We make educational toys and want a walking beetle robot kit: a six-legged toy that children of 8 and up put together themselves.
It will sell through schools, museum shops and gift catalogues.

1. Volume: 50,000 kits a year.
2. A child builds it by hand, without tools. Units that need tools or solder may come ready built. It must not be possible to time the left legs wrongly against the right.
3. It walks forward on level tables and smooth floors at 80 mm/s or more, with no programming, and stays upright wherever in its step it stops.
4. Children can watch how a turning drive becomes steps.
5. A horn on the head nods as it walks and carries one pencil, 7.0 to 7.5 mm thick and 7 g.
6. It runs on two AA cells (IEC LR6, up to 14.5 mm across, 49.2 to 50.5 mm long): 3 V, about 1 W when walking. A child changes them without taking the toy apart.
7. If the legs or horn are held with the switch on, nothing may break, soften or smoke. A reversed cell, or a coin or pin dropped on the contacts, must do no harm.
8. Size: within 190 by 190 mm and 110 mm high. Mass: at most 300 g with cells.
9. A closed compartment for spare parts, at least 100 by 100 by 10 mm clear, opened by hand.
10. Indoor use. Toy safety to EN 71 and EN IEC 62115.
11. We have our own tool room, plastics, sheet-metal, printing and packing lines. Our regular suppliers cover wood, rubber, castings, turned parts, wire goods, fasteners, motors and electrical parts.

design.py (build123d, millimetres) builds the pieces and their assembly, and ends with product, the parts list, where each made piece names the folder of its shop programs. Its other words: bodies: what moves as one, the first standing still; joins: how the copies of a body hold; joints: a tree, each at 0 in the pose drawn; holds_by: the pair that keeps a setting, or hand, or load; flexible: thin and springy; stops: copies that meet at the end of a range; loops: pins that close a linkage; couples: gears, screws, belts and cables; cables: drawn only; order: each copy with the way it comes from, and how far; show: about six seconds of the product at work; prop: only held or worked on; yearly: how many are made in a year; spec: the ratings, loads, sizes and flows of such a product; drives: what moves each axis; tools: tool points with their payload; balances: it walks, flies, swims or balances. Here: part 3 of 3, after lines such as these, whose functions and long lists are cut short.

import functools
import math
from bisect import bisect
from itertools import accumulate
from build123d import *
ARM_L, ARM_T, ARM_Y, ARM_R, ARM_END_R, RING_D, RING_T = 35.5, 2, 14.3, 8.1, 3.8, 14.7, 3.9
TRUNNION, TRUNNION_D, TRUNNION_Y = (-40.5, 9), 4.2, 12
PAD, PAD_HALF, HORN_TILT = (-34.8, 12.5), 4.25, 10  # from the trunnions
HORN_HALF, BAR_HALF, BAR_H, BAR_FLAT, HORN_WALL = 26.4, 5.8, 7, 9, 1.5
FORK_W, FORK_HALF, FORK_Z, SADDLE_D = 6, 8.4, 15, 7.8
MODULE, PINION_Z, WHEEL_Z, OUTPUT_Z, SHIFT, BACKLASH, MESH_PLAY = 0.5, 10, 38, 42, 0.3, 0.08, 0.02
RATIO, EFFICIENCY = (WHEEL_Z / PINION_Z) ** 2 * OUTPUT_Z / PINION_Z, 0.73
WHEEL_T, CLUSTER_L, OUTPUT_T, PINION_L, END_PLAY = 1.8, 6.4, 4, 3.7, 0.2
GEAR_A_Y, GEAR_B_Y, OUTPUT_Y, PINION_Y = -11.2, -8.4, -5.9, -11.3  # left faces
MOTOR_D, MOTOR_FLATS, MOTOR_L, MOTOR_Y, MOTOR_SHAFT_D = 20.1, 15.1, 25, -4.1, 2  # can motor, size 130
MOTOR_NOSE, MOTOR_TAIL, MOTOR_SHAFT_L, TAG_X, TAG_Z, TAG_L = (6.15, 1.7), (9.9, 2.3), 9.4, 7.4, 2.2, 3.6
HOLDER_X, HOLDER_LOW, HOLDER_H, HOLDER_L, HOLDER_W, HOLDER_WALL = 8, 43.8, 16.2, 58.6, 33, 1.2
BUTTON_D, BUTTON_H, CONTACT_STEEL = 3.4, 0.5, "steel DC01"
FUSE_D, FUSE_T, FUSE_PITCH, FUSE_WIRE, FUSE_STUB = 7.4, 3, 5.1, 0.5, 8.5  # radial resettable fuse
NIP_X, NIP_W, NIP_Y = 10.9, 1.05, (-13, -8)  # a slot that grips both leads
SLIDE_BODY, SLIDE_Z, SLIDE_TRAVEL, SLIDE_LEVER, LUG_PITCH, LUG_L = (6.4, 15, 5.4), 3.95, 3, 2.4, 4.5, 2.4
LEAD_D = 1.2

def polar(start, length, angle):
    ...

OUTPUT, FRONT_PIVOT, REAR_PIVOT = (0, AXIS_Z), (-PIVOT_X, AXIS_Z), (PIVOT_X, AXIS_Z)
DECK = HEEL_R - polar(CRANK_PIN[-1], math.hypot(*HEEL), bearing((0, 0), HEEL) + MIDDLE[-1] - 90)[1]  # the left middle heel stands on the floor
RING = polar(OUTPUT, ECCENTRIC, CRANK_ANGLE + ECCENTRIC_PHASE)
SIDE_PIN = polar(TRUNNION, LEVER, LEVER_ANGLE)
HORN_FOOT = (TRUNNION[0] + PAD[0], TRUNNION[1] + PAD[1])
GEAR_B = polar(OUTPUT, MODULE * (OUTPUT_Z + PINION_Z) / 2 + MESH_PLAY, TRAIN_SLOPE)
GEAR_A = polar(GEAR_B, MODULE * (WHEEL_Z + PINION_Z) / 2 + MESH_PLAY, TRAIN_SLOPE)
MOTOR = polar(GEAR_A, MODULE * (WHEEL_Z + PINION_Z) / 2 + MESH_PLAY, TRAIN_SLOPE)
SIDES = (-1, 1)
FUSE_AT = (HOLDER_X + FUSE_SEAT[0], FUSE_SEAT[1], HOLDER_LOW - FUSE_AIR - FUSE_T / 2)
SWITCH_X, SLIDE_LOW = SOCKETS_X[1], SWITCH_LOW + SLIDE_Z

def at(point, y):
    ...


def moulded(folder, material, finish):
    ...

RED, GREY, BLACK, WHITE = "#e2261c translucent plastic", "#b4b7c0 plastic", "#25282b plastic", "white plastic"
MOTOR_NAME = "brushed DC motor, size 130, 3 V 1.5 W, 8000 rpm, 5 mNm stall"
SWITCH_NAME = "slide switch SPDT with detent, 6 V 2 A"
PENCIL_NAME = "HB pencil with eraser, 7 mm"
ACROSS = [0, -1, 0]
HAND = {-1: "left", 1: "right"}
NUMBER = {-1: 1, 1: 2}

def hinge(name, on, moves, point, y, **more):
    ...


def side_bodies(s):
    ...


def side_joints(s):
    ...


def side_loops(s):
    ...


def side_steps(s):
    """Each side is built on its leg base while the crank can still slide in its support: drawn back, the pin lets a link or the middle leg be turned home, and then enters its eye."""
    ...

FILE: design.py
def lead(colour, *points):
    """A lead of 26 AWG through points given from the deck, each with its direction."""
    return {"d": LEAD_D, "finish": f"{colour} plastic", "through": [["frame", [x, y, DECK + z], list(way)] for x, y, z, way in points]}


TAG = (MOTOR[0] + TAG_X, MOTOR_Y + MOTOR_L + TAG_L - 0.2, MOTOR[1])  # between the ends of the motor's two tags
NIP = HOLDER_X + NIP_X
UP, DOWN, AHEAD, ASTERN, LEFT, RIGHT = (0, 0, 1), (0, 0, -1), (-1, 0, 0), (1, 0, 0), (0, -1, 0), (0, 1, 0)

product = {
    "name": "Walking beetle robot kit, six-legged toy",
    "yearly": 50000,
    "balances": True,
    "pieces": {
        "Base box": moulded("base_box", "ABS", BLACK),
        "Base lid": moulded("base_lid", "ABS", BLACK),
        "Motor base": moulded("motor_base", "ABS", RED),
        "Left leg base": moulded("left_leg_base", "ABS", RED),
        "Right leg base": moulded("right_leg_base", "ABS", RED),
        "Shell": moulded("shell", "PC", RED),
        "Left gear case": moulded("left_gear_case", "ABS", WHITE),
        "Right gear case": moulded("right_gear_case", "ABS", WHITE),
        "Motor": {"bought": MOTOR_NAME, "finish": "zinc steel", "material": "steel", "grams": 11},
        "Motor rotor": {"bought": MOTOR_NAME, "finish": "steel", "material": "steel", "grams": 6},
        "Capacitor": {"bought": "ceramic suppression capacitor 100 nF 50 V", "finish": "#c98a3a paint", "material": "ceramic", "grams": 0.1},
        "Motor pinion": moulded("motor_pinion", "PA6", WHITE),
        "Cluster gear": moulded("cluster_gear", "acetal (POM)", WHITE),
        "Gear pin": {"bought": "ISO2338 1.5x16"},
        "Output gear": moulded("output_gear", "PA6", "#84c23c plastic"),
        "Case screw": {"bought": "TAPPING 2.2x9.5"},
        "Left extender": moulded("left_extender", "ABS", "clear"),
        "Right extender": moulded("right_extender", "ABS", "clear"),
        "Crank": moulded("crank", "ABS", "clear"),
        "Retainer": moulded("retainer", "ABS", "clear"),
        "Pivot arm": moulded("pivot_arm", "ABS", "clear"),
        "Rocker": moulded("rocker", "PC", "clear"),
        "Horn": moulded("horn", "PC", "clear"),
        "Leg": moulded("leg", "ABS", GREY),
        "Left middle leg": moulded("left_middle_leg", "ABS", GREY),
        "Right middle leg": moulded("right_middle_leg", "ABS", GREY),
        "Short link": moulded("short_link", "ABS", GREY),
        "Long link": moulded("long_link", "ABS", GREY),
        "Tie link": moulded("tie_link", "ABS", GREY),
        "Stud": moulded("stud", "acetal (POM)", WHITE),
        "Battery holder": moulded("battery_holder", "PC", "clear"),
        "Plus contact": {"folder": "plus_contact", "material": CONTACT_STEEL, "finish": "nickel"},
        "Minus contact": {"folder": "minus_contact", "material": CONTACT_STEEL, "finish": "nickel"},
        "Bridge contact": {"folder": "bridge_contact", "material": CONTACT_STEEL, "finish": "nickel"},
        "Cell spring": {"folder": "cell_spring", "material": "spring steel", "finish": "nickel"},
        "Cell": {"bought": "CELL AA", "finish": "#c3ccd6 paint", "grams": 23},
        "Fuse": {"bought": "resettable PTC fuse, radial, 0.4 A hold, 0.8 A trip", "finish": "#d9b13b paint", "material": "epoxy", "grams": 0.2},
        "Switch case": moulded("switch_case", "ABS", "clear"),
        "Switch cover": moulded("switch_cover", "ABS", "clear"),
        "Slide switch": {"bought": SWITCH_NAME, "finish": "nickel", "material": "steel", "grams": 1},
        "Switch slider": {"bought": SWITCH_NAME, "finish": "black plastic", "material": "PA6", "grams": 0.2},
        "Switch knob": moulded("switch_knob", "ABS", "clear"),
        "Spring terminal": {"folder": "spring_terminal", "material": "spring steel", "finish": "nickel", "flexible": True},
        "Pencil": {"bought": PENCIL_NAME, "finish": "#6f9db6 paint", "material": "cedar", "grams": 2.6, "prop": True},
        "Pencil lead": {"bought": PENCIL_NAME, "finish": "#22333d paint", "material": "graphite", "grams": 0.01, "prop": True},
        "Pencil ferrule": {"bought": PENCIL_NAME, "finish": "aluminium", "material": "aluminium", "grams": 0.4, "prop": True},
        "Pencil eraser": {"bought": PENCIL_NAME, "finish": "#ddd3bc rubber", "material": "rubber", "grams": 0.4, "prop": True},
    },
    "bodies": {
        "frame": ["Base box-1"],
        "shaft": ["Output gear-1", "Left extender-1", "Right extender-1", "Crank-1", "Crank-2", "Retainer-1", "Retainer-2", "Stud-5", "Stud-6"],
        "second gear": ["Cluster gear-2"], "first gear": ["Cluster gear-1"], "rotor": ["Motor rotor-1", "Motor pinion-1"],
        "pivot arm": ["Pivot arm-1"],
        "horn": ["Rocker-1", "Horn-1", "Pencil-1", "Pencil lead-1", "Pencil ferrule-1", "Pencil eraser-1"],
        "slider": ["Switch slider-1", "Switch knob-1"],
        **side_bodies(-1), **side_bodies(1),
    },
    "joins": [
        ["Base lid-1", "Base box-1", "snap"],
        *[[copy, "Base box-1", "press"] for copy in ("Motor base-1", "Left leg base-1", "Right leg base-1", "Spring terminal-1", "Spring terminal-2", "Spring terminal-3")],
        *[[f"Stud-{n}", copy, "press"] for n in (1, 2, 3, 4) for copy in ("Motor base-1", "Shell-1")],
        *[[f"Gear pin-{n}", "Left gear case-1", "press"] for n in (1, 2)],
        ["Motor pinion-1", "Motor rotor-1", "press"], ["Capacitor-1", "Motor-1", "solder"], ["Fuse-1", "Minus contact-1", "solder"],
        *[[f"{HAND[s].title()} extender-1", copy, "press"] for s in SIDES for copy in ("Output gear-1", f"Crank-{NUMBER[s]}")],
        *[[copy, f"Crank-{n}", "press"] for n in (1, 2) for copy in (f"Retainer-{n}", f"Stud-{n + 4}")],
        ["Horn-1", "Rocker-1", "press"], ["Pencil-1", "Horn-1", "rests"],
        ["Battery holder-1", "Shell-1", "press"], ["Switch case-1", "Shell-1", "press"], ["Switch cover-1", "Switch case-1", "press"], ["Switch knob-1", "Switch slider-1", "press"],
        *[[f"{kind} contact-1", "Battery holder-1", "press"] for kind in ("Plus", "Minus", "Bridge")],
        ["Cell spring-1", "Minus contact-1", "crimp"], ["Cell spring-2", "Bridge contact-1", "crimp"], ["Fuse-1", "Battery holder-1", "press"],
        *[[f"Cell-{n}", "Battery holder-1", "snap"] for n in (1, 2)],
    ],
    "joints": [
        hinge("crank", "frame", "shaft", OUTPUT, 0),
        hinge("second gear", "frame", "second gear", GEAR_B, GEAR_B_Y + CLUSTER_L / 2),
        hinge("first gear", "frame", "first gear", GEAR_A, GEAR_A_Y + CLUSTER_L / 2),
        hinge("rotor", "frame", "rotor", MOTOR, MOTOR_Y),
        hinge("pivot arm", "shaft", "pivot arm", RING, -ARM_Y - ARM_T),
        hinge("horn", "frame", "horn", TRUNNION, 0),
        *side_joints(-1), *side_joints(1),
        {"name": "switch", "type": "slide", "on": "frame", "moves": "slider", "at": at((SWITCH_X, SLIDE_LOW + 3), 0), "axis": list(LEFT), "range": [0, SLIDE_TRAVEL],
         "holds_by": ["Slide switch-1", "Switch slider-1"]},
    ],
    "stops": [{"joint": "switch", "at": end, "between": ["Slide switch-1", "Switch slider-1"]} for end in (0, SLIDE_TRAVEL)],
    "loops": [*side_loops(-1), *side_loops(1), {"between": ["pivot arm", "horn"], "at": at(SIDE_PIN, -ARM_Y - ARM_T / 2), "axis": ACROSS}],
    "couples": [
        {"follows": "second gear", "drive": "crank", "ratio": -OUTPUT_Z / PINION_Z, "between": ["Cluster gear-2", "Output gear-1"]},
        {"follows": "first gear", "drive": "second gear", "ratio": -WHEEL_Z / PINION_Z, "between": ["Cluster gear-1", "Cluster gear-2"]},
        {"follows": "rotor", "drive": "first gear", "ratio": -WHEEL_Z / PINION_Z, "between": ["Motor pinion-1", "Cluster gear-1"]},
    ],
    # Cells, fuse and leads add 0.85 ohm to the motor's 1.8: it gives 1 mNm at 0.45 A and 3.5 mNm stalled. Walking, the crank makes 100 turns a minute, each of 67 mm.
    "drives": [{"joint": "crank", "by": ["Motor-1", "Motor rotor-1"], "rated": round(0.001 * RATIO * EFFICIENCY, 3), "peak": round(0.0035 * RATIO * EFFICIENCY, 3), "speed": 600}],
    "tools": [{"on": "Horn-1", "at": at(polar(HORN_FOOT, FORK_Z, 90 + HORN_TILT), FORK_W / 2 - HORN_HALF), "payload_kg": 0.007}],

    # One rail: 3 V from the two cells, 0.3 A walking and 1.1 A stalled; leads of 26 AWG. No controller, sensor or brake.
    # The fuse holds 0.4 A for good and rides out the peak of each step. A stall trips it (0.8 A) down to 1.06 V a cell; flatter cells put under 1.2 W into the vented motor.
    # Plus contact - terminal 2 - slide switch, the only stop - terminal 3 - motor - terminal 1 - fuse - minus contact.
    # Each lead is drawn up to its terminal; its twisted and tinned end, pinched between two turns of its own, is left out
    "cables": [
        lead("red", (0.2, -27.8, 42, (0.8, -0.2, -0.6)), (7.5, -28.6, 39.4, ASTERN), (15, -28.6, 39.5, ASTERN), (NIP, -23, 42.2, (0, 1, 0.3)), (NIP, -15, 43, RIGHT), (NIP, -5, 43, RIGHT),
             (31, 9, 41.7, ASTERN), (45, 9, 39.8, (1, 0, -0.35)),
             (58.5, 5, 28, (0, -0.5, -1)), (54, -9, 23.5, (-0.3, -1, 0)), (45, -21, 22, (-0.4, -1, -0.4)), (37, -27.5, 11, (-0.3, -0.1, -1)), (28, -28.3, 3.7, AHEAD), (6, -28.3, 3.7, AHEAD),
             (-19, -35.8, 2.4, AHEAD), (-32, -35.8, 2.4, AHEAD), (-41.3, -33.8, 1.8, (-1, 0.3, 0))),
        lead("black", (FUSE_AT[0] - FUSE_PITCH / 2, FUSE_AT[1] - FUSE_STUB, FUSE_AT[2], LEFT), (14.6, -26.2, 39.3, ASTERN), (NIP, -21, 40.6, (0, 1, 0.3)), (NIP, -15, 41.7, RIGHT), (NIP, -6, 41.7, RIGHT),
             (31, 7.4, 41.7, ASTERN), (45, 7.4, 39.8, (1, 0, -0.35)), (58.5, 3, 28.5, (0, -0.5, -1)), (55, -10, 24.8, (-0.3, -1, 0)), (46.3, -22, 22, (-0.4, -1, -0.4)), (38.5, -28.8, 11, (-0.3, -0.1, -1)),
             (28, -29.7, 2.4, AHEAD), (6, -29.7, 2.4, AHEAD), (-19, -37.3, 2.4, AHEAD), (-30, -37.6, 2.6, (-1, -0.1, 0)), (-41.5, -42.6, 1.6, (-1, -0.5, -0.1))),
        lead("red", (32.2, -0.2, 45.7, (-0.4, -1, 0)), (31.35, -4.5, 45.7, LEFT), (31.4, -9, 46.2, (0, -1, 0.3)), (31.5, -18, 51.3, LEFT), (33.5, -26, 51, (0.4, -1, -0.2)), (36, -33, 43, (0.1, -0.3, -1)),
             (32.5, -35, 32, (-0.5, 0, -1)), (28.5, -35, 21, (-0.3, 0, -1)), (18, -36, 8, (-1, 0, -0.6)), (0, -36.4, 4, AHEAD), (-32, -35.8, 3.8, AHEAD), (-41.3, -33.8, 3.2, (-1, 0.3, 0))),
        lead("red", (32.2, 4.7, 45.7, (-0.3, 1, 0)), (31.4, 10, 46.6, (0, 1, 0.4)), (31.5, 18, 51.3, RIGHT), (33.5, 27, 50, (0.4, 1, -0.3)), (37, 34, 36, (0, 0.1, -1)), (35.5, 36, 14, (0, 0.2, -1)),
             (42, 42.1, 5, (1, 1, -0.2))),
        lead("red", (TAG[0], TAG[1], TAG[2] + TAG_Z, RIGHT), (44, 32, 12, (0, 0.3, -1)), (44, 41.2, 3.4, RIGHT)),
        lead("black", (TAG[0], TAG[1], TAG[2] - TAG_Z, RIGHT), (50, 29, 11.5, (1, 0, -0.4)), (56, 19, 8.5, LEFT), (53, -6, 8, (-0.1, -1, 0)), (48, -22, 6, (-0.4, -1, -0.2)), (36, -37.5, 2.6, (-1, -0.3, 0)),
             (15, -38.6, 2.4, AHEAD), (-29, -38.9, 3.4, AHEAD), (-41.5, -42.8, 3, (-1, -0.5, 0))),
    ],
    "order": [
        {"group": "gearmotor", "steps": [
            {"put": ["Left gear case-1"]},
            {"put": ["Gear pin-1", "Gear pin-2"], "from": RIGHT, "travel": 20},
            {"put": ["Cluster gear-1"], "from": RIGHT, "travel": 20},
            {"put": ["Cluster gear-2"], "from": RIGHT, "travel": 20},
            {"put": ["Output gear-1"], "from": RIGHT, "travel": 30},
            {"group": "motor", "steps": [{"put": ["Motor-1", "Motor rotor-1"]}, {"put": ["Motor pinion-1"], "from": LEFT, "travel": 8}]},
            {"put": ["@motor"], "from": RIGHT, "travel": 35},
            {"put": ["Right gear case-1"], "from": RIGHT, "travel": 35},
            {"put": ["Capacitor-1"], "from": RIGHT, "travel": 6},
            {"put": ["Case screw-1", "Case screw-2"], "from": LEFT, "travel": 22}]},
        {"group": "left legs", "steps": side_steps(-1)},
        {"group": "right legs", "steps": side_steps(1)},
        {"group": "horn", "steps": [{"put": ["Rocker-1"]}, {"put": ["Horn-1"], "from": [-math.sin(math.radians(HORN_TILT)), 0, math.cos(math.radians(HORN_TILT))], "travel": 10}]},
        {"group": "chassis", "steps": [
            {"put": ["Motor base-1"]},
            {"put": ["@gearmotor"], "from": UP, "travel": 30},
            {"put": ["@horn"], "from": UP, "travel": 30},
            {"put": ["Pivot arm-1"], "from": LEFT, "travel": 15},
            {"put": ["Left extender-1"], "from": LEFT, "travel": 12},
            {"put": ["Right extender-1"], "from": RIGHT, "travel": 12},
            {"put": [f"Stud-{n}" for n in (1, 2, 3, 4)], "from": UP, "travel": 20},
            {"put": ["Shell-1"], "from": UP, "travel": 60},
            {"put": ["@left legs"], "from": LEFT, "travel": 20},
            {"put": ["@right legs"], "from": RIGHT, "travel": 20}]},
        {"group": "minus", "steps": [{"put": ["Minus contact-1"]}, {"put": ["Cell spring-1"], "from": RIGHT, "travel": 6}]},
        {"group": "bridge", "steps": [{"put": ["Bridge contact-1"]}, {"put": ["Cell spring-2"], "from": LEFT, "travel": 6}]},
        {"group": "holder", "steps": [{"put": ["Battery holder-1"]}, *[{"put": [copy], "from": UP, "travel": 22} for copy in ("Plus contact-1", "@minus", "@bridge")],
                                      {"put": ["Fuse-1"], "from": DOWN, "travel": 10}]},
        {"group": "switch", "steps": [{"put": ["Switch case-1"]}, {"put": ["Slide switch-1", "Switch slider-1"], "from": UP, "travel": 10},
                                      {"put": ["Switch cover-1"], "from": UP, "travel": 12}, {"put": ["Switch knob-1"], "from": UP, "travel": 6}]},
        {"put": ["Base box-1"]},
        {"put": ["Base lid-1"], "from": DOWN, "travel": 10},
        {"put": ["@chassis"], "from": UP, "travel": 45},
        {"put": ["@switch"], "from": UP, "travel": 10},
        {"put": ["@holder"], "from": UP, "travel": 25},
        {"put": [f"Spring terminal-{n}" for n in (1, 2, 3)], "from": UP, "travel": 12},
        {"put": ["Cell-1", "Cell-2"], "from": UP, "travel": 20},
        {"put": ["Pencil-1", "Pencil lead-1", "Pencil ferrule-1", "Pencil eraser-1"], "from": [-math.sin(math.radians(HORN_TILT)), 0, math.cos(math.radians(HORN_TILT))], "travel": 20},
    ],
    "show": [{"move": {"switch": SLIDE_TRAVEL}, "seconds": 0.4}, {"move": {"switch": 0}, "seconds": 0.4}, {"move": {"crank": 1440}, "seconds": 5, "steady": True}, {"move": {"switch": SLIDE_TRAVEL}, "seconds": 0.4}],
    "spec": {"grams": 260, "volts": 3, "watts": 1},
}
